We supply radio-control hobby shops and university robot labs from a catalogue. Customers with heavy model cars and small walking robots keep asking for a stronger servo of the standard size, sold as a set with an arm and a USB programming adapter.

1. Peak torque of 68 kg-cm (6.67 N m) at 8.4 V for a few seconds, and 1.7 N m continuously.
2. 60 degrees in 0.105 s without load at 8.4 V (571 degrees per second).
3. 180 degrees of commanded travel, with hard stops beyond it. The servo must know its position at switch-on, without a homing run.
4. It must drop into the standard tray: an opening of 40.5 x 20.5 mm and four 4.5 mm holes on 48 x 10 mm. The output axis lies on the long centre line, 14 mm from the nearer pair of holes. At most 30 mm may hang below the mounting face and 20 mm stand above it, arm not counted.
5. The output takes the usual arms: 25-tooth spline of 5.92 mm, M3 centre thread. Our own arm must sit without play and offer two M3 link points between 20 and 35 mm from the axis.
6. Supply of 4.8 to 8.4 V from a receiver or two-cell pack, through a lead of at least 250 mm with the standard three-pole servo plug, 2.54 mm pitch.
7. The adapter plugs straight into a USB type A port, takes the servo's plug one way up only, and is at most 65 mm long.
8. Servo and arm together weigh at most 110 g.
9. Use is on dry, dusty ground. Waterproofing isn't needed.
10. A repair bench must be able to change worn gears without a soldering iron.
11. We expect to sell 3,000 sets a year. This is the top of our range: strength comes before price, though we still compare quotes.

## Design

## What 6.67 N m means inside a 20 mm body

The tray fixes a body of about 40 x 20 mm. I take 39.7 x 20, which leaves 0.4 mm at each end of the opening and 0.25 mm a side. The lead's sleeve makes the servo go in tilted, and a body 40 mm long would need about 40.65 mm for that. The shorter one pays with its end walls, which go down to 0.67 mm in the cover, and to 0.55 mm where the middle case's grooves pass the screws.

The last gear can't be wider than the body. With walls of 0.9 mm and 0.15 mm of running clearance a side, its tip circle is 20 - 1.8 - 0.3 = 17.9 mm. On a pitch radius of 8.75 mm, the peak torque gives 6.67 / 0.00875 = 762 N along the tooth's path, and 762 / cos 25° = 841 N square to its flank, which the shafts' bearings must hold. That force governs the gears, bearings and case.

The arm adds its own load: 6.67 / 0.024 = 278 N at a link 24 mm out.

## Motor and ratio

The motor stands upright. At 17 mm across, in a 17.1 mm pocket, it leaves side walls of 1.45 mm. I choose a four-pole brushless motor, 18 mm long, of 3,030 rpm/V. At 8.4 V it turns at 25,450 rpm. The output needs 95 rpm, so the ratio is 268 : 1.

At the 0.8 efficiency expected of a greased train, the motor must give 6.67 / (268 x 0.8) = 31 mN m. It can give 35. At an efficiency of 0.7 nothing is left in hand.

## Folding four stages into 40 mm

| Choice | Option | At the brief's limits | Result |
|---|---|---|---|
| Stages | Three | With the last at 11:35, the others need 9:83 each. That is 25 mm across at module 0.3. Module 0.2 fits, but its second mesh carries 253 N / (3 x 0.2 mm) = 422 MPa nominal, against 224 here | Rejected |
| | Four | Every wheel is under 18 mm | Chosen |
| Shafts | One axis per gear, in a row | Centre distances add up to 39.4 mm before any gear's radius | Rejected |
| | Gears 1 and 3 share a pin | Output to farthest axis is 21.1 mm | Chosen |
| Case | Glass-filled nylon | About 8 GPa: the same walls give over eight times as much | Rejected |
| | Aluminium | 69 GPa, and it carries heat away | Chosen |
| Feedback | Magnet and chip | No wear, but it needs a non-magnetic holder in a steel shaft, 20 mm from the motor's axis | Rejected |
| | Potentiometer | Absolute over 240 degrees; its track wears | Chosen |

The stages are 9:49 and 14:50 at module 0.3, 9:39 at 0.4 and 11:35 at 0.5. Their faces grow with the load: 1, 1, 3 and 5.7 mm.

The second shaft stands only 0.9 mm from the motor's axis. Its lower bearing therefore sits on a bridge over the motor pinion, and the second wheel is hat-shaped to cover that bridge.

## Shafts that carry the mesh

The output runs in two tin bronze bushes (6 x 13 x 3.5), whose bore just passes the spline. Their middles are 15.15 mm apart, and the mesh alone puts 841 x 7.95 / 15.15 = 441 N on the lower one. The ball bearing of that size, a 686, has a static rating of 440.

The arm's link is overhung. Pulling the worst way at stall, it brings the upper bush above 800 N (400 from the mesh, 278 x 23.9 / 15.2 = 437 from the link at the arm's mid-height; a rod above the arm adds more). Pulling the opposite way, the link brings the lower bush to 441 + 278 x 8.7 / 15.2 = 600 N. Both are too much for a 686, and the next ball bearing, 15 mm outside, is wider than the 14.8 mm boss. Hence the bronze. With a rod 5 mm above the arm's mid-height they see (837 + 278 x 5 / 15.2) / (6 x 3.5) = 44 MPa, of about 120 that tin bronze bears nearly at rest. Sliding at 1.7 N m, they see 11 of about 40; their friction has to be measured.

The second shaft runs in an MR104 (4 x 10 x 3) above and a flanged F683 in the bridge. I estimate 230 N on the upper one at stall. That is just over the static rating of a 684, 225 N; the MR104 has about 270. Its width puts the top case's roof at 38.5 mm, and it leaves 9.6 - 5 - 4 = 0.6 mm of wall to the upper bush. Gears 1 and 3 turn on a fixed 3 mm needle roller held by two brass bushes.

At the output's 5.2 mm neck, bored for M3, the shear stress is 16 x 6,670 x 5.2 / (π x (5.2⁴ - 3⁴)) = 272 MPa. That high rod adds 32 x 278 x 10.8 x 5.2 / (π x (5.2⁴ - 3⁴)) = 245 MPa of bending. Together they make √(245² + 3 x 272²) = 531 MPa, against a yield of about 600 in the steel's core; fatigue at the thread has to be tested. I estimate 2,400 MPa on the flanks of the last two meshes, which is the steel's static limit.

## A case that stays shut beside the last mesh

The case splits at 4.25 and 23.2 mm above its base. Four M2 x 28 screws run from the cover into the top case. They sit in the corners, far from the last mesh, so two M1.6 screws tie the case at x = 3.5 mm, beside it.

The ears' underside is at 27.2 mm. A rib on the output wheel meets two shoulders in the top case at 110 degrees each way.

## Heat, current and dust

The control board lies under the motor, whose pins are soldered straight into it. A silicone pad leads the transistors' heat into the cover. At 1.7 N m the motor draws 1.7 / (268 x 0.8 x 0.00315) = 2.5 A. Full load draws 63 W, or 7.5 A, and the torque limit about 31 / 3.15 = 10 A. The plug's contacts are good for about 3 A, so both are for seconds only. The controller cuts the draw to 3 A before the contacts overheat; a heat test sets the time.

A 6 x 1 O-ring seals the shaft. A rubber grommet grips the lead. The potentiometer's three wires plug into the board, and no cable crosses a moving joint.

## Arm and adapter

The arm is slit through its spline socket and clamped by two M2 screws, which takes out the play. The links are at 24 and 29 mm.

The adapter has a USB plug on its board's edge and a keyed port for the servo's plug.

## Pieces and processes

| Piece | Material | Process, and what it asks |
|---|---|---|
| Top, middle case, cover | Aluminium, 7075-T6 for the top case with its stops, 6061-T6 for the others | Milled, black anodised; no moulds to pay off at 3,000 a year, and related seats cut in one holding |
| Output gear | 16MnCr5 | Turned, milled, hobbed, broached, carburised, ground |
| Other pinions and wheels | 16MnCr5 | Turned, hobbed, carburised, ground, the motor pinion also broached; separate, so that the hob runs through |
| Centre pin's bushes | Brass C360 | Turned, reamed |
| Output bushes | Tin bronze CuSn8 | Turned, reamed |
| Arm | Aluminium 7075-T6 | Milled, broached, slit |
| Adapter shells | ABS | Injection moulded, 1 degree of draft |
| Boards | FR4 | Etched, reflowed |
| Thermal pad | Silicone | Die-cut |
| Grommet | Nitrile rubber | Compression-moulded |
| Label | PET | Laser-cut |
| Motor, potentiometer, bearings, pin, O-ring, screws, lead, plugs, socket, header | | Bought |

## Assembly and service

1. Press the lower bush, an output bush and the bridge's bearing into the deck.
2. Fit the motor and potentiometer from below.
3. Slide gear 1 sideways under the bridge, and press the pin through it.
4. Add gear 2, the output gear, then gear 3, whose wheel overlaps the output's.
5. Lower the top case with its bushes, bearing and O-ring, and fit the two top screws.
6. Fit and solder the board, then close the cover.

For service, six screws free the top case. The board stays on its pillars, unless the motor pinion is worn. For that case I supply motor, pinion, board and lead as one spare, already soldered. Gear 1 comes out once the pin is drawn.

## Check against the brief

| Need | Verdict |
|---|---|
| 6.67 N m peak | Not shown for a few seconds: the cold motor gives 35 / 31 = 1.13 times the need, but copper gains 0.4% of resistance per degree, so 30 degrees use that up. The faster winding must be sized hot. The last two meshes' flanks have nothing in hand: their stress must be worked out to ISO 6336, and the faces widened if it is over the limit. The bearings hold by calculation, with 44 MPa on the output bushes and 230 N of about 270 on the second shaft's upper bearing. The bushes' friction has to be measured: the whole train must stay above an efficiency of 0.7 with this motor cold, and of 0.8 with it 30 degrees warmer |
| 1.7 N m continuous | To be tested, for heat, and with the faster winding for current: the plug's 3 A is only 3 / 2.5 = 1.2 times the present draw |
| 0.105 s | Missed: 95 rpm gives 0.105 s only without friction. The motor needs a faster winding, sized once friction is measured; it will draw more current |
| Travel and stops | Met for angle: 180 degrees inside 220. Met for strength at full torque by calculation: the contact sees 926 N / 2.8 mm² = 330 MPa, which would dent 6061-T6, but the top case's 7075-T6 yields at about 500 MPa. The blow at full speed, if a fault drives the servo into the stops, has to be tested |
| Position at switch-on | Met: the potentiometer turns with the output and reads 240 degrees, of which the stops allow 220 |
| Tray | Met for holes and axis; 27.2 mm below, 17.1 above. Met for the opening in a tray 2 mm thick: going in tilted, the body, 0.3 mm shorter than 40, needs 40.65 - 0.3 = 40.35 mm of the 40.5; thicker trays have to be tried |
| Spline and arm | Met: 25 teeth, M3, links at 24 and 29 mm |
| Supply and lead | Met for fit and length, 294 mm outside the case; the voltage range has to be tested on the board. Contacts are overloaded at peak, 10 A on 3, and this stays open: if they can't bear it for a few seconds, the buyer must be asked to accept a separate power lead |
| Adapter | Met: 55 mm of 65, and the port's chamfered corners stop a plug that is upside down |
| Mass | Met by calculation: 100 g budgeted for the whole set; the pieces may add up to 108, of which the adapter, not counted in the 110, is about 8. The lead and the board's parts add about 5 |
| Dust | To be tested; the case seams have no seals |
| Gears without soldering | Met. The motor pinion is bonded to a motor soldered into the board, and the lead is soldered there too, so the four are one spare. Once the gears are out, four screws and a plug release it, though a good board goes with the worn pinion |
| Price | Not costed |

Two more weak spots remain: the potentiometer's track wears, and its maker must state a life; the motor screws have only 0.1 mm a side in their holes and spot faces, so the tolerance of the motor's threads must be agreed.

One open point, not yet in the model that follows, holds up release: the motor's winding. So do the flank stress of the last two meshes and the heat test that sets the time of the plug's current limit.

design.py (build123d, millimetres) builds the pieces and their assembly, and ends with product, the parts list, where each made piece names the folder of its shop programs. Its other words: bodies: what moves as one, the first standing still; joins: how the copies of a body hold; joints: a tree, each at 0 in the pose drawn; stops: copies that meet at the end of a range; couples: gears, screws, belts and cables; cables: drawn only; order: each copy with the way it comes from, and how far; show: about six seconds of the product at work; beside: lies by the product; yearly: how many are made in a year; spec: the ratings, loads, sizes and flows of such a product; drives: what moves each axis. Part 1 of 2:

FILE: design.py
"""Standard-size 68 kg-cm brushless servo, with its clamping horn and its USB programmer."""

from collections import namedtuple
from math import acos, cos, degrees, pi, radians, sin, tan

from build123d import *


# ---- Case. Its pieces share one datum: the middle of the underside, x toward the lead.
LENGTH, WIDTH, HEIGHT, CORNER_R = 39.7, 20, 38.5, 1.5
SEAM_Z, SEAM_BREAK, SHOULDER_Z, SHOULDER_CHAMFER = 23.2, 0.1, 36.4, 0.5
GROOVES, GROOVE_Z, GROOVE_PITCH, GROOVE_W, GROOVE_DEPTH = 6, 5, 3, 1.5, 0.4
GROOVE_FEET = [GROOVE_Z - GROOVE_W / 2 + k * GROOVE_PITCH for k in range(GROOVES)]
COVER_Z = GROOVE_FEET[0]  # the lowest groove hides the cover's seam
LEAD_IN, EDGE_BREAK, SPIGOT_PLAY = 0.3, 0.15, 0.03

# Standard servo mount: four open holes of 4.5 on 48 x 10
EAR_Z, EAR_T, EAR_SPAN, EAR_W, EAR_R, EAR_BLEND_R, EAR_ROOT_R = 27.2, 2.4, 54, 18.2, 2, 3, 0.2
MOUNT_X, MOUNT_Y, MOUNT_D, MOUNT_SLOT, MOUNT_LIP_R = 24, 5, 4.5, 3.2, 0.4
MOUNTS = [(i * MOUNT_X, j * MOUNT_Y) for i in (-1, 1) for j in (-1, 1)]

# Waisted plateau; its chamfer follows a path of its own, and runs out at the noses and beside the boss
PLATEAU_X, PLATEAU_Y, PLATEAU_NOSE, PLATEAU_WAIST, PLATEAU_R, PLATEAU_FOOT_R = 18.15, 8.9, 18.95, 7.2, 2.3, 0.5
BEVEL, BEVEL_R = 0.9, 2.6
BEVEL_PATH = [(-19.75, 0), (-18.45, 9.1), (-5, 7.6), (12, 8.8), (18.45, 9.1), (19.75, 0)]
BOSS_D, BOSS_Z, BOSS_CHAMFER = 14.8, 39.4, 0.6
NOTCHES, NOTCH_D, NOTCH_R, NOTCH_Z = 8, 2, 7.7, 38.6
DISC_D, DISC_Z, DISC_R, SHAFT_HOLE_D = 11, 40, 0.3, 6.2

Thread = namedtuple("Thread", "d pitch core clear")
M16, M2, M3 = Thread(1.6, 0.35, 1.25, 1.8), Thread(2, 0.4, 1.6, 2.2), Thread(3, 0.5, 2.5, 3.2)
DRILL_PAST = 1.2  # tap drills go this much deeper than the thread
CASE_SCREW_X, CASE_SCREW_Y, CASE_SCREW_L, CASE_THREAD_L = 17.8, 7.8, 28, 7
CASE_SCREWS = [(i * CASE_SCREW_X, j * CASE_SCREW_Y) for i in (-1, 1) for j in (-1, 1)]
CASE_HEAD_D, CASE_HEAD_H, RELIEF_R, RELIEF_Z, RELIEF_END_R = 3.5, 1.3, 2, 1.4, 0.5
TOP_SCREW_X, TOP_SCREW_Y, TOP_SCREW_Z, TOP_SCREW_L, TOP_THREAD_L = 3.5, 8, 36.1, 16, 3.8
TOP_SCREWS = [(TOP_SCREW_X, j * TOP_SCREW_Y) for j in (-1, 1)]
SCALLOP_D, SPOT_FACE_D = 3.6, 3.2

# ---- Gear train: four spur stages, 268 : 1
# The blanks are turned under the full tip diameter, which leaves the pinions' teeth a land. Each gear's teeth are thinned by its backlash.
# At 6.67 N m the last two meshes bear 2,400 MPa on the flank, the steel's static limit, and 900 at the root: a peak for seconds
Gear = namedtuple("Gear", "module teeth shift tip_d backlash")
MOTOR_PINION, WHEEL_1 = Gear(0.3, 9, 0.5, 3.5, 0.015), Gear(0.3, 49, -0.5, 15, 0.015)
PINION_1, WHEEL_2 = Gear(0.3, 14, 0.6, 5.1, 0.015), Gear(0.3, 50, -0.6, 15.2, 0.015)
PINION_2, WHEEL_3 = Gear(0.4, 9, 0.5, 4.66, 0.015), Gear(0.4, 39, -0.5, 16, 0.015)
PINION_3, OUTPUT_WHEEL = Gear(0.5, 11, 0.6, 6.95, 0.012), Gear(0.5, 35, -0.6, 17.9, 0.012)
PRESSURE_ANGLE, TOOTH_CHAMFER = 25, 0.1


def root_d(gear):
    return gear.module * (gear.teeth - 2.5 + 2 * gear.shift)


def centres(pinion, wheel):
    return pinion.module * (pinion.teeth + wheel.teeth) / 2


OUTPUT_X = 10
CENTRE_X = OUTPUT_X - centres(PINION_3, OUTPUT_WHEEL)
SECOND_X = CENTRE_X - centres(PINION_2, WHEEL_3)
MOTOR_X = CENTRE_X - centres(MOTOR_PINION, WHEEL_1)
OUTPUT, CENTRE, SECOND, MOTOR = ([(x, 0)] for x in (OUTPUT_X, CENTRE_X, SECOND_X, MOTOR_X))

# Two open ball bearings, pressed into bored or reamed seats (N7) and pushed onto ground journals (g5)
# At stall the meshes put 230 N on the MR104 and 80 on the F683, whose static ratings are 270 and 130 N.
# The output, with up to 930 N on one seat when a rod lies above the arm, runs in two bronze bushes of a 686's size
Ballrace = namedtuple("Ballrace", "name bore outside width inner_land outer_land")
OUTPUT_RACE, SECOND_RACE, BRIDGE_RACE = Ballrace("686", 6, 13, 3.5, 8, 11), Ballrace("MR104", 4, 10, 3, 5.6, 8.4), Ballrace("F683", 3, 7, 2, 4.3, 5.7)
RACE_FLANGE_D, RACE_FLANGE_T, REAM_STOCK, REAM_SHORT = 8.1, 0.5, 0.2, 0.5  # the F683 stops on its flange, as a reamer leaves no shoulder
RACE_FIT, RING_RELIEF = 0.01, 0.1  # the relief keeps a seat's floor off the ring that turns
JOURNAL_D, OUTPUT_BUSH_BORE = OUTPUT_RACE.bore - RACE_FIT, 6.02  # pressing the bush in closes its bore by less than 0.01

# The centre pin, a needle roller to DIN 5402, stands still: it is pressed into the lower bush and steadied by the upper one.
# First and third gear run on it, greased, in their ground bores; the bushes stand proud as their thrust faces
CENTRE_PIN_D, CENTRE_PIN_L, GEAR_BORE = 3, 15.8, 3.03
BUSH_D, BUSH_PROUD, LOWER_BUSH_BORE, UPPER_BUSH_BORE, UPPER_BUSH_L = 8, 0.15, 2.98, 3.02, 2.7
RUNNING, PRESS, HEAVY_PRESS = 0.04, 0.02, 0.03  # play of a running fit; interference of the potentiometer's plug, and of the bushes

# The stack, from the motor's face up
MOTOR_Z, DECK_Z, END_PLAY, WHEEL_GAP = 21.5, 24, 0.05, 0.2
LOWER_BUSH_L = SEAM_Z + BUSH_PROUD - MOTOR_Z
GEAR_1_Z, WHEEL_1_W, PINION_1_L = SEAM_Z + WHEEL_GAP, 1, 2.35
GEAR_3_Z, OUTPUT_W, WHEEL_3_W = GEAR_1_Z + PINION_1_L + END_PLAY, 5.7, 3
WHEEL_3_Z = GEAR_3_Z + OUTPUT_W + WHEEL_GAP
GEAR_3_TOP = WHEEL_3_Z + WHEEL_3_W
PINION_3_L, UPPER_BUSH_Z, ROOF_Z = GEAR_3_TOP - GEAR_3_Z, GEAR_3_TOP + END_PLAY, GEAR_3_TOP + BUSH_PROUD
BRIDGE_D, BRIDGE_Z, WINDOW_Z, PINION_ROOM_D = 8.5, 27.25, 24.8, 4.2
BRIDGE_RACE_Z = BRIDGE_Z + RACE_FLANGE_T - BRIDGE_RACE.width
NEST_D, SPIGOT_GAP = WHEEL_1.tip_d + 0.3, (-5, OUTPUT_X)  # the first gear slides along the gap into its nest, which centres it for the pin
SECOND_PIN_Z, SECOND_PIN_L = BRIDGE_RACE_Z + END_PLAY, 11.9
PINION_2_Z = SECOND_PIN_Z + BRIDGE_RACE.width
WHEEL_2_Z, WHEEL_2_W, CROWN_D, HOLLOW_D, HOLLOW_H = GEAR_1_Z + WHEEL_1_W + WHEEL_GAP, 1, 10.5, 9, 3.4
CROWN_H = WHEEL_3_Z - WHEEL_GAP - WHEEL_2_Z
WHEEL_1_BORE, WHEEL_2_BORE, WHEEL_3_BORE = 4.5, 4, 6
FAST_WHEEL_PRESS, WHEEL_3_PRESS = 0.025, 0.04  # interference of the wheels on their pinions, both ground (H6, h6)
MOTOR_PINION_Z, MOTOR_PINION_L, MOTOR_PINION_PILOT_D, BOND_PLAY = 22.6, 2, 1.1, 0.03
GEAR_ROOM_X, GEAR_ROOM_R, OUTPUT_ROOM_R, CUSP_R = -10.75, 8.15, 9.1, 1.3

# Output gear, in heights above its own underside. Standard 25T servo spline of 5.92, with an M3 thread
OUTPUT_Z, HUB_D, COLLAR_D, COLLAR_R = SEAM_Z - OUTPUT_RACE.width, 7.4, 6.7, 0.5
SPLINE_TEETH, SPLINE_D, SPLINE_TOP_Z, SPLINE_CHAMFER = 25, 5.92, 44.3, 0.6
Serration = namedtuple("Serration", "root_d tip_d root_w tip_w")
SPLINE = Serration(5.2, 5.96, 0.56, 0.1)
NECK_D, NECK_L, HORN_THREAD_L, THREAD_MOUTH = SPLINE.root_d, 0.5, 8, 0.4
OUTPUT_L, SPLINE_L, WHEEL_H = SPLINE_TOP_Z - OUTPUT_Z, SPLINE_TOP_Z - DISC_Z, GEAR_3_Z - OUTPUT_Z
JOURNAL_H = ROOF_Z - OUTPUT_Z - END_PLAY  # the collar stays clear of the upper bush when the case is screwed shut
JOURNAL_TOP = OUTPUT_L - SPLINE_L - NECK_L
KEY_H, KEY_MOUTH, KEY_CORNER_D = 3.2, 0.4, 1.5  # D-shaped socket for the potentiometer's shaft
# The O-ring goes into its gland before the bush, and runs on the journal's plain end, squeezed by 15 %
O_RING_BORE, O_RING_CORD, O_RING_Z, GLAND_D, GLAND_Z = 6, 1, 38.9, 7.7, 39.5
# A rib on the output wheel meets two shoulders of the top case
TRAVEL, RIB_W, RIB_R, RIB_H, RIB_ROOT_R, STOP_CORNER_R = 220, 2.4, 7.8, 3.1, 2.1, 1.3
STOP_Z = WHEEL_3_Z + EDGE_BREAK  # clear of the blend at the rib's foot

# ---- Motor, potentiometer and board
MOTOR_D, MOTOR_L, MOTOR_SHAFT_D, MOTOR_FLAT, MOTOR_PILOT_D, PILOT_H = 17, 18, 1.5, 0.2, 6, 0.8
MOTOR_END_T, ROTOR_D, AIR_GAP, STATOR_SLOTS, STATOR_SLOT_R, STATOR_SLOT_D = 2.5, 8, 0.2, 6, 6, 2
MOTOR_SCREW_Y, MOTOR_SCREW_Z, SMALL_SCREW_L, SMALL_THREAD_L, MOTOR_THREAD_L, MOTOR_SPOT_D = 6, 23.1, 4, 3.8, 3, 3.4
MOTOR_SCREWS = [(MOTOR_X, j * MOTOR_SCREW_Y) for j in (-1, 1)]
PHASE_PIN_D, PHASE_PIN_X, PHASE_PITCH, HALL_PIN_D, HALL_PIN_X, HALL_PITCH, PIN_L = 1, 3, 4.6, 0.5, -5, 1.5, 2
PHASE_PINS = [(PHASE_PIN_X, k * PHASE_PITCH) for k in (-1, 0, 1)]
HALL_PINS = [(HALL_PIN_X, k * HALL_PITCH) for k in range(-2, 3)]
POT_Z, POT_D, POT_H, POT_PILOT_D, POT_EAR_W, POT_EAR_T, POT_EAR_R, POT_EAR_ANGLE = 17.4, 9, 4.5, 5, 3.2, 0.8, 8, 140
POT_SHAFT_D, POT_FLAT, POT_FLAT_L, POT_TIP_Z, POT_SLIT_W, POT_SPRING, WIPER_D, WIPER_T = 3, 0.5, 3.2, 22.5, 0.4, 0.04, 7, 1
POT_LUG_D, POT_LUG_L, POT_LUG_PITCH, POT_LUG_Y = 0.8, 1.5, 1.5, 3.2
POT_EARS = [(POT_EAR_R * cos(radians(POT_EAR_ANGLE)), j * POT_EAR_R * sin(radians(POT_EAR_ANGLE))) for j in (-1, 1)]
POT_SCREWS = [(OUTPUT_X + x, y) for x, y in POT_EARS]
POT_LUGS = [(k * POT_LUG_PITCH, POT_LUG_Y) for k in (-1, 0, 1)]
POT_WIRE_D, POT_WIRE_R = 0.6, 2
# JST SH, three poles at 1.0: the board's socket, and the plug on the potentiometer's leads
SH_AT, SH_PITCH, SH_SOCKET, SH_NOSE, SH_KEY_W, SH_MATED_H = (4, 6), 1, (5, 2.9, 4.25), (4, 2, 3), 0.6, 6.3
PILOT_PLAY, PILOT_SEAT_H = 0.05, 0.9
POCKET_R, MOTOR_WALL, BAY_CORNER_R, PILLAR_D, PILLAR_Y = 8.55, 1, 2.2, 4, 6.7
PILLARS = [(OUTPUT_X, j * PILLAR_Y) for j in (-1, 1)]
SKIRT_R, STEP_R, STEP_Z, FLOOR_Z = 9.15, 8.5, 1.9, 0.8
BOARD_Z, BOARD_T, BOARD_R, BOARD_END_X, PIN_HOLE_PLAY = 2.2, 1, 8.9, 17, 0.3
SKIRT_Z = BOARD_Z + BOARD_T  # two screws draw the board against skirt and pillars; the motor's pins are soldered after
INSULATOR_T, INSULATOR_R, INSULATOR_X = 0.5, 8.1, 0  # a thermal pad, squeezed by a fifth between the MOSFETs and the cover

# ---- Lead: three 22 AWG cores side by side, and its grommet
CORE_D, LEAD_L, LEAD_PAD_X, LEAD_PAD_PITCH = 1.3, 300, 14.2, 2
LEAD_Z = BOARD_Z + BOARD_T + CORE_D / 2
GROMMET_W, GROMMET_H, GROMMET_NECK_L = 5.8, 3.1, 1.45
NOTCH_H = 2.8  # lower than the neck, so that closing the cover squeezes the rubber onto the cores by a sixth
NOTCH_FLOOR_Z, NOTCH_ROOF_Z = LEAD_Z - NOTCH_H / 2, LEAD_Z + NOTCH_H / 2
FLANGE_W, FLANGE_L, GROMMET_GAP_W = 7.2, 1, 8
SLEEVE_H, SLEEVE_L, GROMMET_R = 3, 3, 0.8  # low, so that the servo tilts into its tray lead first
CORE_SLOT_W, CORE_SLOT_H = 4, 1.35
LEAD_RUNS = [(13, 7.5, 180), (38, 5.3, -180), (40, 5.3, 180), (32, 5.3, -180), (42, 5.3, 180)]  # straight, radius, turn
PLUG_L, PLUG_W, PLUG_H, PLUG_KEY, CONTACT_PITCH = 14, 7.9, 2.6, 0.7, 2.54  # JR servo plug

# ---- Clamping horn, arm along x, lying on its hub
HORN_AT = (-31.4, 14.8)
HORN_H, HORN_HUB_D, ARM_W, ARM_T, ARM_END_X, HORN_CHAMFER = 6, 12.6, 7.6, 3, 29.5, 0.3
TAIL_X, TAIL_W, TAIL_R, HORN_NECK_R, BLOCK_X, BLOCK_R = -7.5, 7.2, 0.8, 1.2, 7.6, 1.5
LINK_XS, PAD_W = (24, 29), 5.2
HORN_BORE_D, HORN_BORE_DEPTH, SLIT_W, SLIT_END_X, SLIT_END_D = 6.6, 1.5, 1.1, 10, 2.6
SOCKET_DEPTH, SOCKET = 3.5, Serration(5.3, 6, 0.54, 0.12)  # takes the 25T spline
CLAMP_X, CLAMP_Z, CLAMP_SEAT_Y, CLAMP_POCKET_D, CLAMP_SCREW_L = 4.9, 2.7, 2, 4.2, 5

# ---- Programmer, USB plug toward -x
PROG_AT, PROG_ANGLE = (-2.6, -35.3), 2
PROG_L, PROG_W, PROG_H, PROG_R, PROG_EDGE_R = 41, 24, 8.8, 5, 0.8
PROG_TAPER_L, PROG_END_W, PROG_KNEE_R = 8, 12, 2.4
PROG_SEAM_Z, REVEAL, DRAFT = 4, 0.15, 1
PROG_WALL, PROG_FLOOR, PROG_INSIDE_R, TONGUE_W, TONGUE_H, TONGUE_PLAY = 1.9, 1.5, 0.5, 0.9, 1, 0.1
LABEL_INSET, LABEL_T, LABEL_PLAY, LAMP_AT, LAMP_D = 1.7, 0.25, 0.1, (-11.5, 6), 1.6
PEGS = [(x, j * 7) for x in (-7.5, 5.5) for j in (-1, 1)]
PEG_D, PEG_H, PEG_POST_D, PEG_PLAY = 1.6, 2.8, 3.7, 0.2
PROG_BOARD_Z, PROG_BOARD_X0, PROG_BOARD_X1, PROG_BOARD_W, PROG_BOARD_CUT = 2.5, -15.8, 13, 19, 1.5
PROG_PARTS_Z = PROG_BOARD_Z + BOARD_T
USB_W, USB_H, USB_L, USB_SHEET, USB_MOUTH_L, USB_TONGUE_H = 12, 4.5, 18.8, 0.3, 9, 1.85  # USB type A plug
USB_Z, USB_WINDOW, USB_WINDOW_X, USB_WINDOW_Y, USB_PLAY = PROG_H / 2, (2, 2.5), 6.2, 3, 0.15
USB_CONTACT_YS, USB_CONTACT_W, USB_TAIL_L, USB_LUG_X, USB_LUG_Y, USB_LUG_D = (-3.5, -1, 1, 3.5), 1, 2.6, 1.6, 5.6, 0.8
USB_DIMPLE_X, USB_DIMPLE_D, USB_SIDE_X, USB_SIDE_WINDOW = 2, 0.8, 14.3, (2, 1.4)
HEADER_X, HEADER_BODY, HEADER_PIN, HEADER_PIN_L, HEADER_LEG_X, HEADER_LEG_L = 10.4, 2.5, 0.64, 6, -1.5, 1.8  # 2.54 pitch
PORT_W, PORT_H, PORT_KEY = 8.1, 2.8, 0.8  # takes the JR servo plug, one way up
PORT_Z = PROG_PARTS_Z + HEADER_BODY / 2


# ---- Features that recur

def rounds(places, d, z0, z1, mode=Mode.SUBTRACT):
    """Upright holes, or with Mode.ADD posts, between two heights."""
    with Locations(*[(x, y, (z0 + z1) / 2) for x, y in places]):
        Cylinder(d / 2, abs(z1 - z0), mode=mode)


def lead_ins(places, d, z, way, size=EDGE_BREAK):
    """Chamfers the mouths at height z of holes that run up (way 1) or down (way -1)."""
    radii = (d / 2 + size, d / 2)[::way]
    with Locations(*[(x, y, z + way * size / 2) for x, y in places]):
        Cone(*radii, size, mode=Mode.SUBTRACT)


def tapped(places, thread, z, way, length):
    """Blind tapped holes."""
    rounds(places, thread.d, z, z + way * length)
    rounds(places, thread.core, z, z + way * (length + DRILL_PAST))


def seat(places, race, z, way):
    """A ball bearing's seat with its lead-in and the relief in its floor."""
    floor = z + way * race.width
    rounds(places, race.outside - RACE_FIT, z, floor)
    rounds(places, race.outer_land, floor, floor + way * RING_RELIEF)
    lead_ins(places, race.outside - RACE_FIT, z, way, LEAD_IN)


def slab(sketch, z0, z1, mode=Mode.ADD, taper=0):
    """A sketch, extruded from one height to another."""
    return extrude(Pos(0, 0, z0) * sketch, abs(z1 - z0), dir=(0, 0, 1 if z1 > z0 else -1), taper=taper, mode=mode)


def rim(part, z):
    """The outer edges of the faces that lie at height z."""
    level = [f for f in part.faces().filter_by(Axis.Z) if abs(f.center().Z - z) < 1e-4]
    return [e for f in level for e in f.outer_wire().edges()]


def feet(part, z):
    """The edges in which posts meet the floor at height z."""
    level = [f for f in part.faces().filter_by(Axis.Z) if abs(f.center().Z - z) < 1e-4]
    return [e for f in level for wire in f.inner_wires() for e in wire.edges()]


def section(points):
    """Half section of a turned piece, from (diameter, height) pairs."""
    with BuildSketch(Plane.XZ) as s:
        Polygon(*[(d / 2, z) for d, z in points], align=None)
    return s.sketch


def sleeve(bore, outside, length, inner=TOOTH_CHAMFER, outer=TOOTH_CHAMFER):
    """Section of a ring with all four edges chamfered."""
    return [(bore + 2 * inner, 0), (outside - 2 * outer, 0), (outside, outer), (outside, length - outer), (outside - 2 * outer, length),
            (bore + 2 * inner, length), (bore, length - inner), (bore, inner)]


def gaps(gear):
    """The spaces between involute teeth; one tooth points along x."""
    m, alpha = gear.module, radians(PRESSURE_ANGLE)
    base, root, top = m * gear.teeth / 2 * cos(alpha), root_d(gear) / 2, gear.tip_d / 2 + 0.05 * m
    thick = pi / 2 + 2 * gear.shift * tan(alpha) - gear.backlash / m

    def flank(r, side):
        roll = acos(min(base / r, 1))
        half = thick / gear.teeth + tan(alpha) - alpha - tan(roll) + roll
        return r * cos(pi / gear.teeth - half), side * r * sin(pi / gear.teeth - half)

    foot = root + 0.25 * m  # the root is rounded up to here
    radii = [foot + (top - foot) * k / 5 for k in range(6)]
    with BuildSketch() as gap:
        with BuildLine():
            for side in (-1, 1):
                Spline(*[flank(r, side) for r in radii])
            ThreePointArc(flank(foot, -1), (root, 0), flank(foot, 1))
            ThreePointArc(flank(top, -1), (top, 0), flank(top, 1))
        make_face()
    return Sketch([Rot(0, 0, (k + 0.5) * 360 / gear.teeth) * gap.face() for k in range(gear.teeth)])


def serration_points(form):
    """The corners of a straight-sided spline; one tooth points along x."""
    corners = [(form.root_d, -form.root_w), (form.tip_d, -form.tip_w), (form.tip_d, form.tip_w), (form.root_d, form.root_w)]
    turns = [(d / 2, 2 * pi * k / SPLINE_TEETH + w / d) for k in range(SPLINE_TEETH) for d, w in corners]
    return [(r * cos(a), r * sin(a)) for r, a in turns]


# ---- Outlines

def case_outline(inset=0):
    with BuildSketch() as s:
        RectangleRounded(LENGTH - 2 * inset, WIDTH - 2 * inset, CORNER_R - inset)
    return s.sketch


def groove_outline():
    """What a groove takes out of the case's wall."""
    with BuildSketch() as s:
        add(case_outline(-1))
        add(case_outline(GROOVE_DEPTH), mode=Mode.SUBTRACT)
    return s.sketch


def ear_outline():
    """The case with both ears."""
    with BuildSketch() as s:
        RectangleRounded(EAR_SPAN, EAR_W, EAR_R)
        add(case_outline())
        roots = [v for v in s.vertices() if abs(abs(v.Y) - EAR_W / 2) < 1e-6 and abs(v.X) < LENGTH / 2]
        fillet(roots, EAR_BLEND_R)
    return s.sketch


def mount_slots():
    with BuildSketch() as s:
        with Locations(*MOUNTS):
            Circle(MOUNT_D / 2)
        with Locations(*[(x / MOUNT_X * EAR_SPAN / 2, y) for x, y in MOUNTS]):
            Rectangle(EAR_SPAN - 2 * MOUNT_X, MOUNT_SLOT)
    return s.sketch


def slotted_ears():
    with BuildSketch() as s:
        add(ear_outline())
        add(mount_slots(), mode=Mode.SUBTRACT)
        lips = [v for v in s.vertices() if abs(v.X) > MOUNT_X and abs(abs(abs(v.Y) - MOUNT_Y) - MOUNT_SLOT / 2) < 1e-6]
        fillet(lips, MOUNT_LIP_R)
    return s.sketch


def ears():
    """Both ears with broken edges, and the blends at their roots."""
    top = EAR_Z + EAR_T
    with BuildPart() as p:
        slab(slotted_ears(), EAR_Z, top)
        chamfer(rim(p, top), EDGE_BREAK)
        with BuildSketch(Plane.XZ):
            with Locations((0, top)):
                Rectangle(LENGTH + 2 * EAR_ROOT_R, EAR_ROOT_R, align=(Align.CENTER, Align.MIN))
            with Locations(*[(i * (LENGTH / 2 + EAR_ROOT_R), top + EAR_ROOT_R) for i in (-1, 1)]):
                Circle(EAR_ROOT_R, mode=Mode.SUBTRACT)
        extrude(amount=WIDTH / 2 - CORNER_R, both=True)
    return p.part


def plateau_outline():
    with BuildSketch() as s:
        with BuildLine():
            for k in (-1, 1):
                ThreePointArc((-PLATEAU_X, k * PLATEAU_Y), (0, k * PLATEAU_WAIST), (PLATEAU_X, k * PLATEAU_Y))
                ThreePointArc((k * PLATEAU_X, -PLATEAU_Y), (k * PLATEAU_NOSE, 0), (k * PLATEAU_X, PLATEAU_Y))
        make_face()
        fillet(s.vertices(), PLATEAU_R)
    return s.sketch


def bevel_outline():
    with BuildSketch() as s:
        Polygon(*[(x, -y) for x, y in BEVEL_PATH], *BEVEL_PATH[-2:0:-1], align=None)
        fillet(s.vertices(), BEVEL_R)
    return s.sketch


def plateau():
    """The top case's body with the plateau on it, blended at its foot."""
    with BuildPart() as envelope:
        slab(case_outline(), SEAM_Z, SHOULDER_Z + PLATEAU_FOOT_R)
        chamfer(rim(envelope, SHOULDER_Z + PLATEAU_FOOT_R), SHOULDER_CHAMFER + PLATEAU_FOOT_R)
        slab(plateau_outline(), SHOULDER_Z, HEIGHT)
    with BuildPart() as bevel:
        slab(bevel_outline(), SHOULDER_Z, HEIGHT)
        chamfer(rim(bevel, HEIGHT), BEVEL)
        slab(case_outline(-1), SEAM_Z, SHOULDER_Z + PLATEAU_FOOT_R)
    with BuildPart() as p:
        slab(case_outline(-1), SEAM_Z, SHOULDER_Z)
        slab(plateau_outline(), SHOULDER_Z, HEIGHT)
        fillet(feet(p, SHOULDER_Z), PLATEAU_FOOT_R)
        add(envelope.part, mode=Mode.INTERSECT)
        add(bevel.part, mode=Mode.INTERSECT)
    return p.part


def oblong(x0, x1, r):
    """Round at both ends, about two places on the centre line."""
    with BuildSketch() as s:
        with Locations(((x0 + x1) / 2, 0)):
            SlotCenterToCenter(x1 - x0, 2 * r)
    return s.sketch


def gear_room(inset=0):
    """The top case's mouth, and with an inset the deck's spigot; the cusps carry the top screws."""
    with BuildSketch() as s:
        add(oblong(GEAR_ROOM_X, CENTRE_X, GEAR_ROOM_R - inset))
        with Locations(*OUTPUT):
            Circle(OUTPUT_ROOM_R - inset)
        fillet([v for v in s.vertices() if CENTRE_X + 1 < v.X < OUTPUT_X], CUSP_R + inset)
    return s.sketch


def rib_room():
    """Where the output gear's rib sweeps; its two straight sides are the stops."""
    far, turn = 2 * OUTPUT_ROOM_R, radians(TRAVEL / 2)
    apex = OUTPUT_X - RIB_W / 2 / sin(turn)
    x, y = apex + far * cos(turn), far * sin(turn)
    with BuildSketch() as s:
        with Locations(*OUTPUT):
            Circle(OUTPUT_ROOM_R)
        Polygon((apex, 0), (x, y), (apex - far, 0), (x, -y), align=None, mode=Mode.SUBTRACT)
        fillet(s.vertices().group_by(Axis.X)[0], STOP_CORNER_R)
    return s.sketch


def skirt_room():
    """The inside of the skirt, with the two pillars that carry the board."""
    with BuildSketch() as s:
        add(oblong(MOTOR_X, OUTPUT_X, POCKET_R))
        with Locations(*PILLARS):
            Circle(PILLAR_D / 2, mode=Mode.SUBTRACT)
        fillet([v for v in s.vertices() if abs(v.X - OUTPUT_X) < PILLAR_D / 2 and abs(v.Y) > PILLAR_Y + 1], BAY_CORNER_R)
    return s.sketch


def bay_outline():
    """The room for the electronics, behind the motor's wall."""
    with BuildSketch() as s:
        add(skirt_room())
        with Locations(*MOTOR):
            Circle(POCKET_R + MOTOR_WALL, mode=Mode.SUBTRACT)
        fillet(s.vertices().group_by(Axis.X)[0], BAY_CORNER_R)
    return s.sketch


def cover_room(r):
    return oblong(-OUTPUT_X, OUTPUT_X, r)


def foot_outline():
    """The cover's underside, less the four corners in which the case screws' heads lie."""
    with BuildSketch() as s:
        add(case_outline())
        with Locations(*[(x + x / CASE_SCREW_X * RELIEF_R, y + y / CASE_SCREW_Y * RELIEF_R) for x, y in CASE_SCREWS]):
            RectangleRounded(4 * RELIEF_R, 4 * RELIEF_R, RELIEF_R, mode=Mode.SUBTRACT)
        fillet([v for v in s.vertices() if abs(v.X) > LENGTH / 2 - 1e-6 or abs(v.Y) > WIDTH / 2 - 1e-6], RELIEF_END_R)
    return s.sketch


def d_shape(d, flat):
    """A round with a flat toward x."""
    with BuildSketch() as s:
        Circle(d / 2)
        with Locations((d / 2 - flat, 0)):
            Rectangle(d, d, align=(Align.MIN, Align.CENTER), mode=Mode.SUBTRACT)
    return s.sketch


def end_gap(width):
    """A way out through the wall at the lead's end."""
    with BuildSketch() as s:
        with Locations((BOARD_END_X, 0)):
            Rectangle(LENGTH / 2 - BOARD_END_X + 1, width, align=(Align.MIN, Align.CENTER))
    return s.sketch


def board_outline():
    with BuildSketch() as s:
        add(cover_room(BOARD_R))
        add(end_gap(WIDTH), mode=Mode.SUBTRACT)
    return s.sketch


# ---- Case

def make_top_case():
    with BuildPart() as p:
        add(plateau())
        chamfer(rim(p, SEAM_Z), SEAM_BREAK)
        add(ears())
        # Notched boss and disc round the output
        rounds(OUTPUT, BOSS_D, HEIGHT, BOSS_Z, Mode.ADD)
        chamfer(rim(p, BOSS_Z), BOSS_CHAMFER)
        with Locations((OUTPUT_X, 0, NOTCH_Z)), PolarLocations(NOTCH_R, NOTCHES):
            Cylinder(NOTCH_D / 2, BOSS_Z - NOTCH_Z, align=(Align.CENTER, Align.CENTER, Align.MIN), mode=Mode.SUBTRACT)
        rounds(OUTPUT, DISC_D, BOSS_Z, DISC_Z, Mode.ADD)
        fillet(rim(p, DISC_Z), DISC_R)
        # Screws
        rounds(TOP_SCREWS, SCALLOP_D, SHOULDER_Z, HEIGHT)
        lead_ins(TOP_SCREWS, SCALLOP_D, HEIGHT, -1)
        rounds(TOP_SCREWS, SPOT_FACE_D, TOP_SCREW_Z, SHOULDER_Z)
        rounds(TOP_SCREWS, M16.clear, SEAM_Z, SHOULDER_Z)
        tapped(CASE_SCREWS, M2, SEAM_Z, 1, CASE_THREAD_L)
        # Gear room; the two stops hang from its roof
        slab(gear_room(), SEAM_Z, STOP_Z, Mode.SUBTRACT)
        slab(oblong(GEAR_ROOM_X, CENTRE_X, GEAR_ROOM_R), STOP_Z, ROOF_Z, Mode.SUBTRACT)
        slab(rib_room(), STOP_Z, ROOF_Z, Mode.SUBTRACT)
        rounds(OUTPUT, OUTPUT_RACE.outside + 2 * LEAD_IN, STOP_Z, ROOF_Z)
        # Seats of the bearing, the O-ring and the bushes
        seat(OUTPUT, OUTPUT_RACE, ROOF_Z, 1)
        rounds(OUTPUT, GLAND_D, ROOF_Z, GLAND_Z)
        lead_ins(OUTPUT, GLAND_D, ROOF_Z + OUTPUT_RACE.width + RING_RELIEF, 1)
        rounds(OUTPUT, SHAFT_HOLE_D, GLAND_Z, DISC_Z)
        seat(SECOND, SECOND_RACE, ROOF_Z, 1)
        rounds(CENTRE, BUSH_D, ROOF_Z, UPPER_BUSH_Z + UPPER_BUSH_L)
        lead_ins(CENTRE, BUSH_D, ROOF_Z, 1)
    return p.part


def make_middle_case():
    (gap_x0, gap_x1), bridge_d, reamed_z = SPIGOT_GAP, BRIDGE_RACE.outside - RACE_FIT, BRIDGE_RACE_Z - END_PLAY
    with BuildPart() as p:
        slab(case_outline(), COVER_Z, SEAM_Z)
        chamfer(rim(p, SEAM_Z), SEAM_BREAK)
        for z in GROOVE_FEET:
            slab(groove_outline(), z, z + GROOVE_W, Mode.SUBTRACT)
        # Spigots for the top case and the cover
        slab(gear_room(SPIGOT_PLAY), SEAM_Z, DECK_Z)
        chamfer(rim(p, DECK_Z), LEAD_IN)
        with Locations((gap_x0, 0, SEAM_Z)):
            Box(gap_x1 - gap_x0, WIDTH, DECK_Z - SEAM_Z, align=(Align.MIN, Align.CENTER, Align.MIN), mode=Mode.SUBTRACT)
        slab(cover_room(SKIRT_R), SKIRT_Z, COVER_Z)
        chamfer(rim(p, SKIRT_Z), EDGE_BREAK)
        slab(skirt_room(), SKIRT_Z, COVER_Z, Mode.SUBTRACT)
        slab(end_gap(GROMMET_GAP_W), SKIRT_Z, COVER_Z, Mode.SUBTRACT)
        slab(end_gap(GROMMET_W), COVER_Z, NOTCH_ROOF_Z, Mode.SUBTRACT)
        # Bridge over the motor pinion, with the seat of the second shaft's bearing; the first wheel's nest undercuts it
        rounds(SECOND, BRIDGE_D, DECK_Z, BRIDGE_Z, Mode.ADD)
        rounds(CENTRE, NEST_D, SEAM_Z, WINDOW_Z)
        rounds(MOTOR, PINION_ROOM_D, MOTOR_Z, WINDOW_Z)
        rounds(SECOND, bridge_d, reamed_z, BRIDGE_Z)
        rounds(SECOND, bridge_d - REAM_STOCK, reamed_z - REAM_SHORT, reamed_z)
        lead_ins(SECOND, bridge_d, BRIDGE_Z, -1)
        # Seats of the lower output bush and the centre pin's lower bush
        rounds(OUTPUT, OUTPUT_RACE.outside + 2 * LEAD_IN, SEAM_Z, DECK_Z)
        seat(OUTPUT, OUTPUT_RACE, SEAM_Z, -1)
        rounds(CENTRE, BUSH_D, MOTOR_Z, SEAM_Z)
        lead_ins(CENTRE, BUSH_D, SEAM_Z, -1)
        # Pockets for motor and electronics, and the pilots of motor and potentiometer
        rounds(MOTOR, 2 * POCKET_R, COVER_Z, MOTOR_Z)
        rounds(MOTOR, MOTOR_PILOT_D + PILOT_PLAY, MOTOR_Z, MOTOR_Z + PILOT_SEAT_H)
        slab(bay_outline(), COVER_Z, POT_Z, Mode.SUBTRACT)
        rounds(OUTPUT, POT_PILOT_D + PILOT_PLAY, POT_Z, OUTPUT_Z)
        # Screws
        rounds(CASE_SCREWS, M2.clear, COVER_Z, SEAM_Z)
        rounds(MOTOR_SCREWS, M16.clear, MOTOR_Z, DECK_Z)
        rounds(MOTOR_SCREWS, MOTOR_SPOT_D, MOTOR_SCREW_Z, DECK_Z)
        rounds(POT_SCREWS, M16.d, POT_Z, SEAM_Z)
        tapped(TOP_SCREWS, M16, SEAM_Z, -1, TOP_THREAD_L)
        tapped(PILLARS, M16, SKIRT_Z, 1, SMALL_THREAD_L)
    return p.part


def make_bottom_cover():
    with BuildPart() as p:
        slab(foot_outline(), 0, RELIEF_Z)
        chamfer(rim(p, 0), EDGE_BREAK)
        slab(case_outline(), RELIEF_Z, COVER_Z)
        rounds(CASE_SCREWS, M2.clear, RELIEF_Z, COVER_Z)
        # Recess for skirt and board, and the grommet's notch
        slab(cover_room(SKIRT_R + SPIGOT_PLAY), STEP_Z, COVER_Z, Mode.SUBTRACT)
        slab(cover_room(STEP_R), FLOOR_Z, STEP_Z, Mode.SUBTRACT)
        slab(end_gap(GROMMET_W), NOTCH_FLOOR_Z, COVER_Z, Mode.SUBTRACT)
    return p.part


# ---- Gears. A pinion's ground-down teeth are pressed into the ground bore of its wheel, and hold the stall torque by friction, at the loosest fit too.

def stub_and_teeth(gear, stub, z, stub_l, length):
    """Outside of a pinion that starts at z, with its lower end turned down for its wheel."""
    c, tip = TOOTH_CHAMFER, gear.tip_d
    return [(stub - 2 * c, z), (stub, z + c), (stub, z + stub_l), (tip, z + stub_l), (tip, z + length - c), (tip - 2 * c, z + length)]


def bored_pinion(gear, stub, stub_l, length):
    """Section of a pinion that runs on the centre pin. Its wheel closes the bore by about half the play."""
    ring = sleeve(GEAR_BORE, gear.tip_d, length)
    return [ring[0], *stub_and_teeth(gear, stub, 0, stub_l, length), *ring[5:]]


def between_journals(outside, lower, upper, length):
    """Section of a pinion that is cut on its shaft."""
    c = LEAD_IN
    return [(0, 0), (lower - 2 * c, 0), (lower, c), (lower, outside[0][1]), *outside, (upper, outside[-1][1]), (upper, length - c),
            (upper - 2 * c, length), (0, length)]


MOTOR_PINION_SECTION = sleeve(MOTOR_PINION_PILOT_D, MOTOR_PINION.tip_d, MOTOR_PINION_L, inner=LEAD_IN)
PINION_1_SECTION = bored_pinion(PINION_1, WHEEL_1_BORE + FAST_WHEEL_PRESS, WHEEL_1_W, PINION_1_L)
PINION_3_SECTION = bored_pinion(PINION_3, WHEEL_3_BORE + WHEEL_3_PRESS, WHEEL_3_W, PINION_3_L)
# The second pinion's teeth run on through its upper journal, which is ground on their tops
PINION_2_SECTION = between_journals(
    stub_and_teeth(PINION_2, WHEEL_2_BORE + FAST_WHEEL_PRESS, BRIDGE_RACE.width, WHEEL_2_Z + CROWN_H - PINION_2_Z, ROOF_Z - END_PLAY - PINION_2_Z),
    BRIDGE_RACE.bore - RACE_FIT, SECOND_RACE.bore - RACE_FIT, SECOND_PIN_L)
WHEEL_1_SECTION = sleeve(WHEEL_1_BORE, WHEEL_1.tip_d, WHEEL_1_W, inner=0.05)
WHEEL_3_SECTION = sleeve(WHEEL_3_BORE, WHEEL_3.tip_d, WHEEL_3_W)
WHEEL_2_SECTION = [(HOLLOW_D, 0), *sleeve(HOLLOW_D, WHEEL_2.tip_d, WHEEL_2_W)[1:5], (CROWN_D, WHEEL_2_W), (CROWN_D, CROWN_H - LEAD_IN),
                   (CROWN_D - 2 * LEAD_IN, CROWN_H), (WHEEL_2_BORE + 0.1, CROWN_H), (WHEEL_2_BORE, CROWN_H - 0.05),
                   (WHEEL_2_BORE, HOLLOW_H), (HOLLOW_D, HOLLOW_H)]
LOWER_BUSH_SECTION = sleeve(LOWER_BUSH_BORE, BUSH_D + HEAVY_PRESS, LOWER_BUSH_L)
UPPER_BUSH_SECTION = sleeve(UPPER_BUSH_BORE, BUSH_D + HEAVY_PRESS, UPPER_BUSH_L, inner=EDGE_BREAK)
OUTPUT_BUSH_SECTION = sleeve(OUTPUT_BUSH_BORE, OUTPUT_RACE.outside - RACE_FIT + HEAVY_PRESS, OUTPUT_RACE.width)
WHEEL_TOP = WHEEL_H + OUTPUT_W
OUTPUT_HUB = [(JOURNAL_D - 2 * LEAD_IN, 0), (JOURNAL_D, LEAD_IN), (JOURNAL_D, OUTPUT_RACE.width + END_PLAY), (HUB_D, OUTPUT_RACE.width + END_PLAY), (HUB_D, WHEEL_H),
              (OUTPUT_WHEEL.tip_d - 2 * EDGE_BREAK, WHEEL_H), (OUTPUT_WHEEL.tip_d, WHEEL_H + EDGE_BREAK)]
OUTPUT_SHAFT = [(OUTPUT_WHEEL.tip_d, WHEEL_TOP - EDGE_BREAK), (OUTPUT_WHEEL.tip_d - 2 * EDGE_BREAK, WHEEL_TOP), (2 * RIB_R, WHEEL_TOP),
                (2 * RIB_R, WHEEL_TOP + RIB_H), (COLLAR_D, WHEEL_TOP + RIB_H), (COLLAR_D, JOURNAL_H), (JOURNAL_D, JOURNAL_H),
                (JOURNAL_D, JOURNAL_TOP - EDGE_BREAK), (JOURNAL_D - 2 * EDGE_BREAK, JOURNAL_TOP), (NECK_D, JOURNAL_TOP), (NECK_D, OUTPUT_L - SPLINE_L),
                (SPLINE_D, OUTPUT_L - SPLINE_L), (SPLINE_D, OUTPUT_L - SPLINE_CHAMFER), (SPLINE_D - 2 * SPLINE_CHAMFER, OUTPUT_L)]


def spur_gear(points, gear, width):
    """A turned blank with its teeth cut from the underside up."""
    with BuildPart() as p:
        revolve(section(points), Axis.Z)
        slab(gaps(gear), 0, width, Mode.SUBTRACT)
    return p.part


def motor_pinion_bore():
    return d_shape(MOTOR_SHAFT_D + BOND_PLAY, MOTOR_FLAT)


def make_motor_pinion():  # slides onto the shaft's flat as far as its shoulder, and is bonded there
    with BuildPart() as p:
        add(spur_gear(MOTOR_PINION_SECTION, MOTOR_PINION, MOTOR_PINION_L))
        slab(motor_pinion_bore(), 0, MOTOR_PINION_L, Mode.SUBTRACT)
    return p.part


def make_first_wheel():
    return spur_gear(WHEEL_1_SECTION, WHEEL_1, WHEEL_1_W)


def make_first_pinion():
    return spur_gear(PINION_1_SECTION, PINION_1, PINION_1_L)


def make_second_wheel():  # hat-shaped, to cover the bridge
    return spur_gear(WHEEL_2_SECTION, WHEEL_2, WHEEL_2_W)


def make_second_pinion_shaft():
    return spur_gear(PINION_2_SECTION, PINION_2, SECOND_PIN_L)


def make_third_wheel():
    return spur_gear(WHEEL_3_SECTION, WHEEL_3, WHEEL_3_W)


def make_third_pinion():
    return spur_gear(PINION_3_SECTION, PINION_3, PINION_3_L)


def rib_outline():
    """The collar with the stop rib, which points along x at mid-travel."""
    with BuildSketch() as s:
        Circle(COLLAR_D / 2)
        Rectangle(OUTPUT_ROOM_R, RIB_W, align=(Align.MIN, Align.CENTER))
        fillet([v for v in s.vertices() if 0 < v.X < COLLAR_D / 2], RIB_ROOT_R)
    return s.sketch


def round_the_rib():
    """What is milled off the wheel's step; it leaves a blend at the foot of rib and collar."""
    with BuildPart() as p:
        rounds([(0, 0)], 3 * OUTPUT_ROOM_R, WHEEL_TOP, WHEEL_TOP + RIB_H, Mode.ADD)
        slab(rib_outline(), WHEEL_TOP, WHEEL_TOP + RIB_H, Mode.SUBTRACT)
        fillet(feet(p, WHEEL_TOP), COLLAR_R)
    return p.part


def key_outline():
    """The D-shaped socket; the cutter runs out past both ends of the flat."""
    shaft = d_shape(POT_SHAFT_D, POT_FLAT)
    with BuildSketch() as s:
        add(shaft)
        with Locations((POT_SHAFT_D / 2 - POT_FLAT - KEY_CORNER_D / 2, 0)):
            SlotCenterToCenter(shaft.edges().filter_by(GeomType.LINE)[0].length, KEY_CORNER_D, rotation=90)
    return s.sketch


def make_output_gear():
    with BuildPart() as p:
        revolve(section([(0, 0), *OUTPUT_HUB, *OUTPUT_SHAFT, (0, OUTPUT_L)]), Axis.Z)
        fillet([e for e in p.edges().filter_by(GeomType.CIRCLE) if abs(e.radius - HUB_D / 2) + abs(e.arc_center.Z - WHEEL_H) < 1e-4], COLLAR_R)
        slab(gaps(OUTPUT_WHEEL), WHEEL_H, WHEEL_TOP, Mode.SUBTRACT)
        with BuildSketch(Plane.XY.offset(OUTPUT_L)):
            Circle(COLLAR_D / 2)
            Polygon(*serration_points(SPLINE), align=None, mode=Mode.SUBTRACT)
        extrude(amount=-SPLINE_L, mode=Mode.SUBTRACT)
        tapped([(0, 0)], M3, OUTPUT_L, -1, HORN_THREAD_L)
        lead_ins([(0, 0)], M3.d, OUTPUT_L, -1, THREAD_MOUTH)
        # Stop rib, and the potentiometer's socket with its funnel
        add(round_the_rib(), mode=Mode.SUBTRACT)
        slab(key_outline(), 0, KEY_H, Mode.SUBTRACT)
        lead_ins([(0, 0)], POT_SHAFT_D - 2 * POT_FLAT, 0, 1, POT_FLAT + KEY_MOUTH)
    return p.part


def make_lower_bush():
    with BuildPart() as p:
        revolve(section(LOWER_BUSH_SECTION), Axis.Z)
    return p.part


def make_upper_bush():
    with BuildPart() as p:
        revolve(section(UPPER_BUSH_SECTION), Axis.Z)
    return p.part


def make_output_bush():
    with BuildPart() as p:
        revolve(section(OUTPUT_BUSH_SECTION), Axis.Z)
    return p.part


# ---- Electrics

def make_control_board():
    with BuildPart() as p:
        slab(board_outline(), 0, BOARD_T)
        rounds([(MOTOR_X + x, y) for x, y in PHASE_PINS], PHASE_PIN_D + PIN_HOLE_PLAY, 0, BOARD_T)
        rounds([(MOTOR_X + x, y) for x, y in HALL_PINS], HALL_PIN_D + PIN_HOLE_PLAY, 0, BOARD_T)
        rounds(PILLARS, M16.clear, 0, BOARD_T)
    return p.part


def insulator_outline():
    return oblong(MOTOR_X, INSULATOR_X, INSULATOR_R)


def make_insulating_sheet():
    with BuildPart() as p:
        slab(insulator_outline(), 0, INSULATOR_T)
    return p.part


def core_slot():
    """The cores' way through the grommet."""
    with BuildSketch(Plane.YZ) as s:
        SlotOverall(CORE_SLOT_W, CORE_SLOT_H)
    return s.sketch

def make_grommet():  # its origin lies in the case's end face
    with BuildPart() as p:
        with BuildSketch(Plane.YZ.offset(-GROMMET_NECK_L)):
            with Locations((0, COVER_Z - LEAD_Z)):
                Rectangle(FLANGE_W, COVER_Z - LEAD_Z + GROMMET_H / 2, align=(Align.CENTER, Align.MAX))
        extrude(amount=-FLANGE_L)
        with BuildSketch(Plane.YZ):
            Rectangle(GROMMET_W, GROMMET_H)
        extrude(amount=-GROMMET_NECK_L - FLANGE_L)
        with BuildSketch(Plane.YZ):
            RectangleRounded(FLANGE_W, SLEEVE_H, GROMMET_R)
        extrude(amount=FLANGE_L)
        with BuildSketch(Plane.YZ.offset(FLANGE_L)):
            RectangleRounded(GROMMET_W + GROMMET_R, SLEEVE_H, GROMMET_R)
        with BuildSketch(Plane.YZ.offset(FLANGE_L + SLEEVE_L)):
            RectangleRounded(GROMMET_W, SLEEVE_H, GROMMET_R)
        loft(ruled=True)
        extrude(core_slot(), FLANGE_L + SLEEVE_L, both=True, mode=Mode.SUBTRACT)
    return p.part


def lead_path():
    """The lead's middle line from the case's end face: x, y and heading at the end of each straight and each quarter turn."""
    x, y, heading, left = LENGTH / 2, 0, 0, LEAD_L - PLUG_L - (LENGTH / 2 - LEAD_PAD_X)
    path = []
    for straight, r, turn in LEAD_RUNS:
        x, y = x + straight * cos(heading), y + straight * sin(heading)
        path.append((x, y, heading))
        way = 1 if turn > 0 else -1
        for _ in range(abs(turn) // 90):
            x, y = x + r * (cos(heading) - way * sin(heading)), y + r * (sin(heading) + way * cos(heading))
            heading += way * pi / 2
            path.append((x, y, heading))
        left -= straight + r * radians(abs(turn))
    return [*path, (x + left * cos(heading), y + left * sin(heading), heading)]


def lead_core(k):
    """The way of core -1, 0 or 1, from its pad on the board to its contact in the plug."""
    *loose, (x, y, a) = lead_path()
    path = [*loose, (x, y, a), (x + HEADER_PIN_L * cos(a), y + HEADER_PIN_L * sin(a), a)]
    heights = [LEAD_Z, LEAD_Z * 0.6, LEAD_Z * 0.45, *[CORE_D / 2] * (len(loose) - 3), PLUG_H / 2, PLUG_H / 2]
    offsets = [*[k * CORE_D] * len(loose), k * CONTACT_PITCH, k * CONTACT_PITCH]
    inside = [(LEAD_PAD_X - 1, k * LEAD_PAD_PITCH), (LENGTH / 2 - GROMMET_NECK_L - FLANGE_L, k * CORE_D), (LENGTH / 2 + FLANGE_L + SLEEVE_L, k * CORE_D)]
    return [["case", [x, y, LEAD_Z], [1, 0, 0]] for x, y in inside] + [
        ["case", [x - side * sin(a), y + side * cos(a), z], [cos(a), sin(a), 0]] for (x, y, a), z, side in zip(path, heights, offsets)]


def pot_wire(k):
    """From lug -1, 0 or 1 of the potentiometer to its plug, with a loop that lets the board be held out for plugging."""
    r, x0, x1, y1 = POT_WIRE_R, OUTPUT_X + k * POT_LUG_PITCH, SH_AT[0] - k * SH_PITCH, SH_AT[1]
    z0, z1, turn_y = POT_Z - POT_H - POT_LUG_L, SKIRT_Z + SH_MATED_H, POT_LUG_Y - r
    way = [([x0, POT_LUG_Y, z0], [0, 0, -1]), ([x0, turn_y, z0 - r], [0, -1, 0]), ([(x0 + x1) / 2, turn_y - (x0 - x1) / 2, (z0 + z1) / 2], [-1, 0, 0.2]),
           ([x1, turn_y, z1 + r], [0, 1, 0]), ([x1, y1 - r, z1 + r], [0, 1, 0]), ([x1, y1, z1], [0, 0, -1])]
    return [["case", place, heading] for place, heading in way]


# ---- Horn

def horn_outline(end_x, end_r):
    """Hub and tail, with the arm as far as end_x."""
    with BuildSketch() as s:
        Circle(HORN_HUB_D / 2)
        Rectangle(-TAIL_X, TAIL_W, align=(Align.MAX, Align.CENTER))
        Rectangle(end_x, ARM_W, align=(Align.MIN, Align.CENTER))
        fillet([v for v in s.vertices() if TAIL_X < v.X < HORN_HUB_D / 2], HORN_NECK_R)
        fillet(s.vertices().group_by(Axis.X)[0], TAIL_R)
        if end_r < ARM_W / 2:
            fillet(s.vertices().group_by(Axis.X)[-1], end_r)
        else:
            with Locations((end_x, 0)):
                Circle(end_r)
    return s.sketch


def clamp_plane(side):
    """The seat of the arm's (1) or the tail's (-1) clamp screw, looking out of its pocket."""
    return Plane((side * CLAMP_X, -side * CLAMP_SEAT_Y, CLAMP_Z), x_dir=(1, 0, 0), z_dir=(0, -side, 0))


def make_horn():
    links = [(x, 0) for x in LINK_XS]
    with BuildPart() as p:
        slab(horn_outline(ARM_END_X, ARM_W / 2), HORN_H - ARM_T, HORN_H)
        chamfer(rim(p, HORN_H), HORN_CHAMFER)
        slab(horn_outline(BLOCK_X, BLOCK_R), 0, HORN_H - ARM_T)
        slab(oblong(*LINK_XS, PAD_W / 2), 0, HORN_H - ARM_T)
        chamfer(rim(p, 0), HORN_CHAMFER)
        rounds(links, M3.d, 0, HORN_H)
        lead_ins(links, M3.d, HORN_H, -1)
        # Seat of the retaining screw above, spline socket below
        rounds([(0, 0)], HORN_BORE_D, HORN_H - HORN_BORE_DEPTH, HORN_H)
        lead_ins([(0, 0)], HORN_BORE_D, HORN_H, -1, HORN_CHAMFER)
        rounds([(0, 0)], M3.clear, 0, HORN_H)
        with BuildSketch():
            Polygon(*serration_points(SOCKET), align=None)
        extrude(amount=SOCKET_DEPTH, mode=Mode.SUBTRACT)
        # Slit, and a clamp screw across it on each side of the spline
        rounds([(SLIT_END_X, 0)], SLIT_END_D, 0, HORN_H)
        with Locations((SLIT_END_X, 0)):
            Box(SLIT_END_X - TAIL_X, SLIT_W, HORN_H, align=(Align.MAX, Align.CENTER, Align.MIN), mode=Mode.SUBTRACT)
        for side in (-1, 1):
            for d, reach in ((CLAMP_POCKET_D, HORN_HUB_D / 2), (M2.clear, -CLAMP_SEAT_Y), (M2.d, -HORN_HUB_D)):
                with BuildSketch(clamp_plane(side)):
                    Circle(d / 2)
                extrude(amount=reach, mode=Mode.SUBTRACT)
    return p.part


# ---- Programmer

def programmer_outline(inset=0):
    x, y = PROG_L / 2, PROG_W / 2
    with BuildSketch() as s:
        Polygon((-x, -y), (x - PROG_TAPER_L, -y), (x, -PROG_END_W / 2), (x, PROG_END_W / 2), (x - PROG_TAPER_L, y), (-x, y), align=None)
        square_end = s.vertices().group_by(Axis.X)[0]
        fillet(s.vertices() - square_end, PROG_KNEE_R)
        fillet(s.vertices().group_by(Axis.X)[0], PROG_R)
        if inset:
            offset(amount=-inset)
    return s.sketch


def shell_outside(rim_z, face_z):
    """A half shell before it is hollowed, from its rim to its flat face."""
    with BuildPart() as p:
        slab(programmer_outline(), rim_z, face_z, taper=DRAFT)
        fillet(rim(p, face_z), PROG_EDGE_R)
        if face_z > rim_z:
            slab(programmer_outline(LABEL_INSET), face_z, face_z - LABEL_T, Mode.SUBTRACT)
    return p.part


def shell_hollow(rim_z, floor_z):
    with BuildPart() as p:
        slab(programmer_outline(PROG_WALL), rim_z, floor_z, taper=DRAFT)
        fillet(rim(p, floor_z), PROG_INSIDE_R)
    return p.part


def port_outline():
    with BuildSketch(Plane.YZ.offset(PROG_L / 2)) as s:
        with Locations((0, PORT_Z)):
            Rectangle(PORT_W, PORT_H)
        chamfer(s.vertices().group_by(Axis.Y)[-1], PORT_KEY)
    return s.sketch


def shell_openings():
    """Cuts the ways for the USB plug and the servo's plug through the end walls."""
    with Locations((-PROG_L / 2, 0, USB_Z)):
        Box(3 * PROG_WALL, USB_W + 2 * USB_PLAY, USB_H + 2 * USB_PLAY, mode=Mode.SUBTRACT)
    extrude(port_outline(), 1.5 * PROG_WALL, both=True, mode=Mode.SUBTRACT)


def make_lower_shell():
    with BuildPart() as p:
        add(shell_outside(PROG_SEAM_Z, 0))
        slab(programmer_outline(PROG_WALL - TONGUE_W), PROG_SEAM_Z, PROG_SEAM_Z + TONGUE_H)
        slab(programmer_outline(PROG_WALL), PROG_SEAM_Z, PROG_SEAM_Z + TONGUE_H, Mode.SUBTRACT)
        add(shell_hollow(PROG_SEAM_Z, PROG_FLOOR), mode=Mode.SUBTRACT)
        shell_openings()
        rounds(PEGS, PEG_POST_D, PROG_FLOOR, PROG_BOARD_Z, Mode.ADD)
        fillet(feet(p, PROG_FLOOR), PROG_INSIDE_R)
        rounds(PEGS, PEG_D, PROG_BOARD_Z, PROG_BOARD_Z + PEG_H, Mode.ADD)
        chamfer(rim(p, PROG_BOARD_Z + PEG_H), LEAD_IN)
    return p.part


def make_upper_shell():
    ceiling, post_z = PROG_H - LABEL_T - PROG_FLOOR, PROG_PARTS_Z + PEG_PLAY
    with BuildPart() as p:
        add(shell_outside(PROG_SEAM_Z + REVEAL, PROG_H))
        slab(programmer_outline(PROG_WALL - TONGUE_W - TONGUE_PLAY), PROG_SEAM_Z, PROG_SEAM_Z + TONGUE_H, Mode.SUBTRACT)
        add(shell_hollow(PROG_SEAM_Z + TONGUE_H, ceiling), mode=Mode.SUBTRACT)
        shell_openings()
        with BuildSketch(Plane.XY.offset(post_z)):
            with Locations(*PEGS):
                Circle(PEG_POST_D / 2)
        extrude(amount=ceiling - post_z, taper=-DRAFT)
        fillet(feet(p, ceiling), PROG_INSIDE_R)
        rounds(PEGS, PEG_D + PEG_PLAY, post_z, ceiling)
        rounds([LAMP_AT], LAMP_D, ceiling, PROG_H)
    return p.part


def label_outline():
    return programmer_outline(LABEL_INSET + LABEL_PLAY)


def make_label():
    with BuildPart() as p:
        slab(label_outline(), 0, LABEL_T)
        rounds([LAMP_AT], LAMP_D, 0, LABEL_T)
    return p.part


def programmer_board_outline():
    with BuildSketch() as s:
        with Locations((PROG_BOARD_X0, 0)):
            Rectangle(PROG_BOARD_X1 - PROG_BOARD_X0, PROG_BOARD_W, align=(Align.MIN, Align.CENTER))
        chamfer(s.vertices(), PROG_BOARD_CUT)
    return s.sketch


USB_LUGS = [(PROG_BOARD_X0 + USB_LUG_X, j * USB_LUG_Y) for j in (-1, 1)]
HEADER_LEGS = [(HEADER_X + HEADER_LEG_X, k * CONTACT_PITCH) for k in (-1, 0, 1)]


def make_programmer_board():
    with BuildPart() as p:
        slab(programmer_board_outline(), 0, BOARD_T)
        rounds(PEGS, PEG_D + PEG_PLAY, 0, BOARD_T)
        rounds(USB_LUGS + HEADER_LEGS, USB_LUG_D + PIN_HOLE_PLAY, 0, BOARD_T)
    return p.part
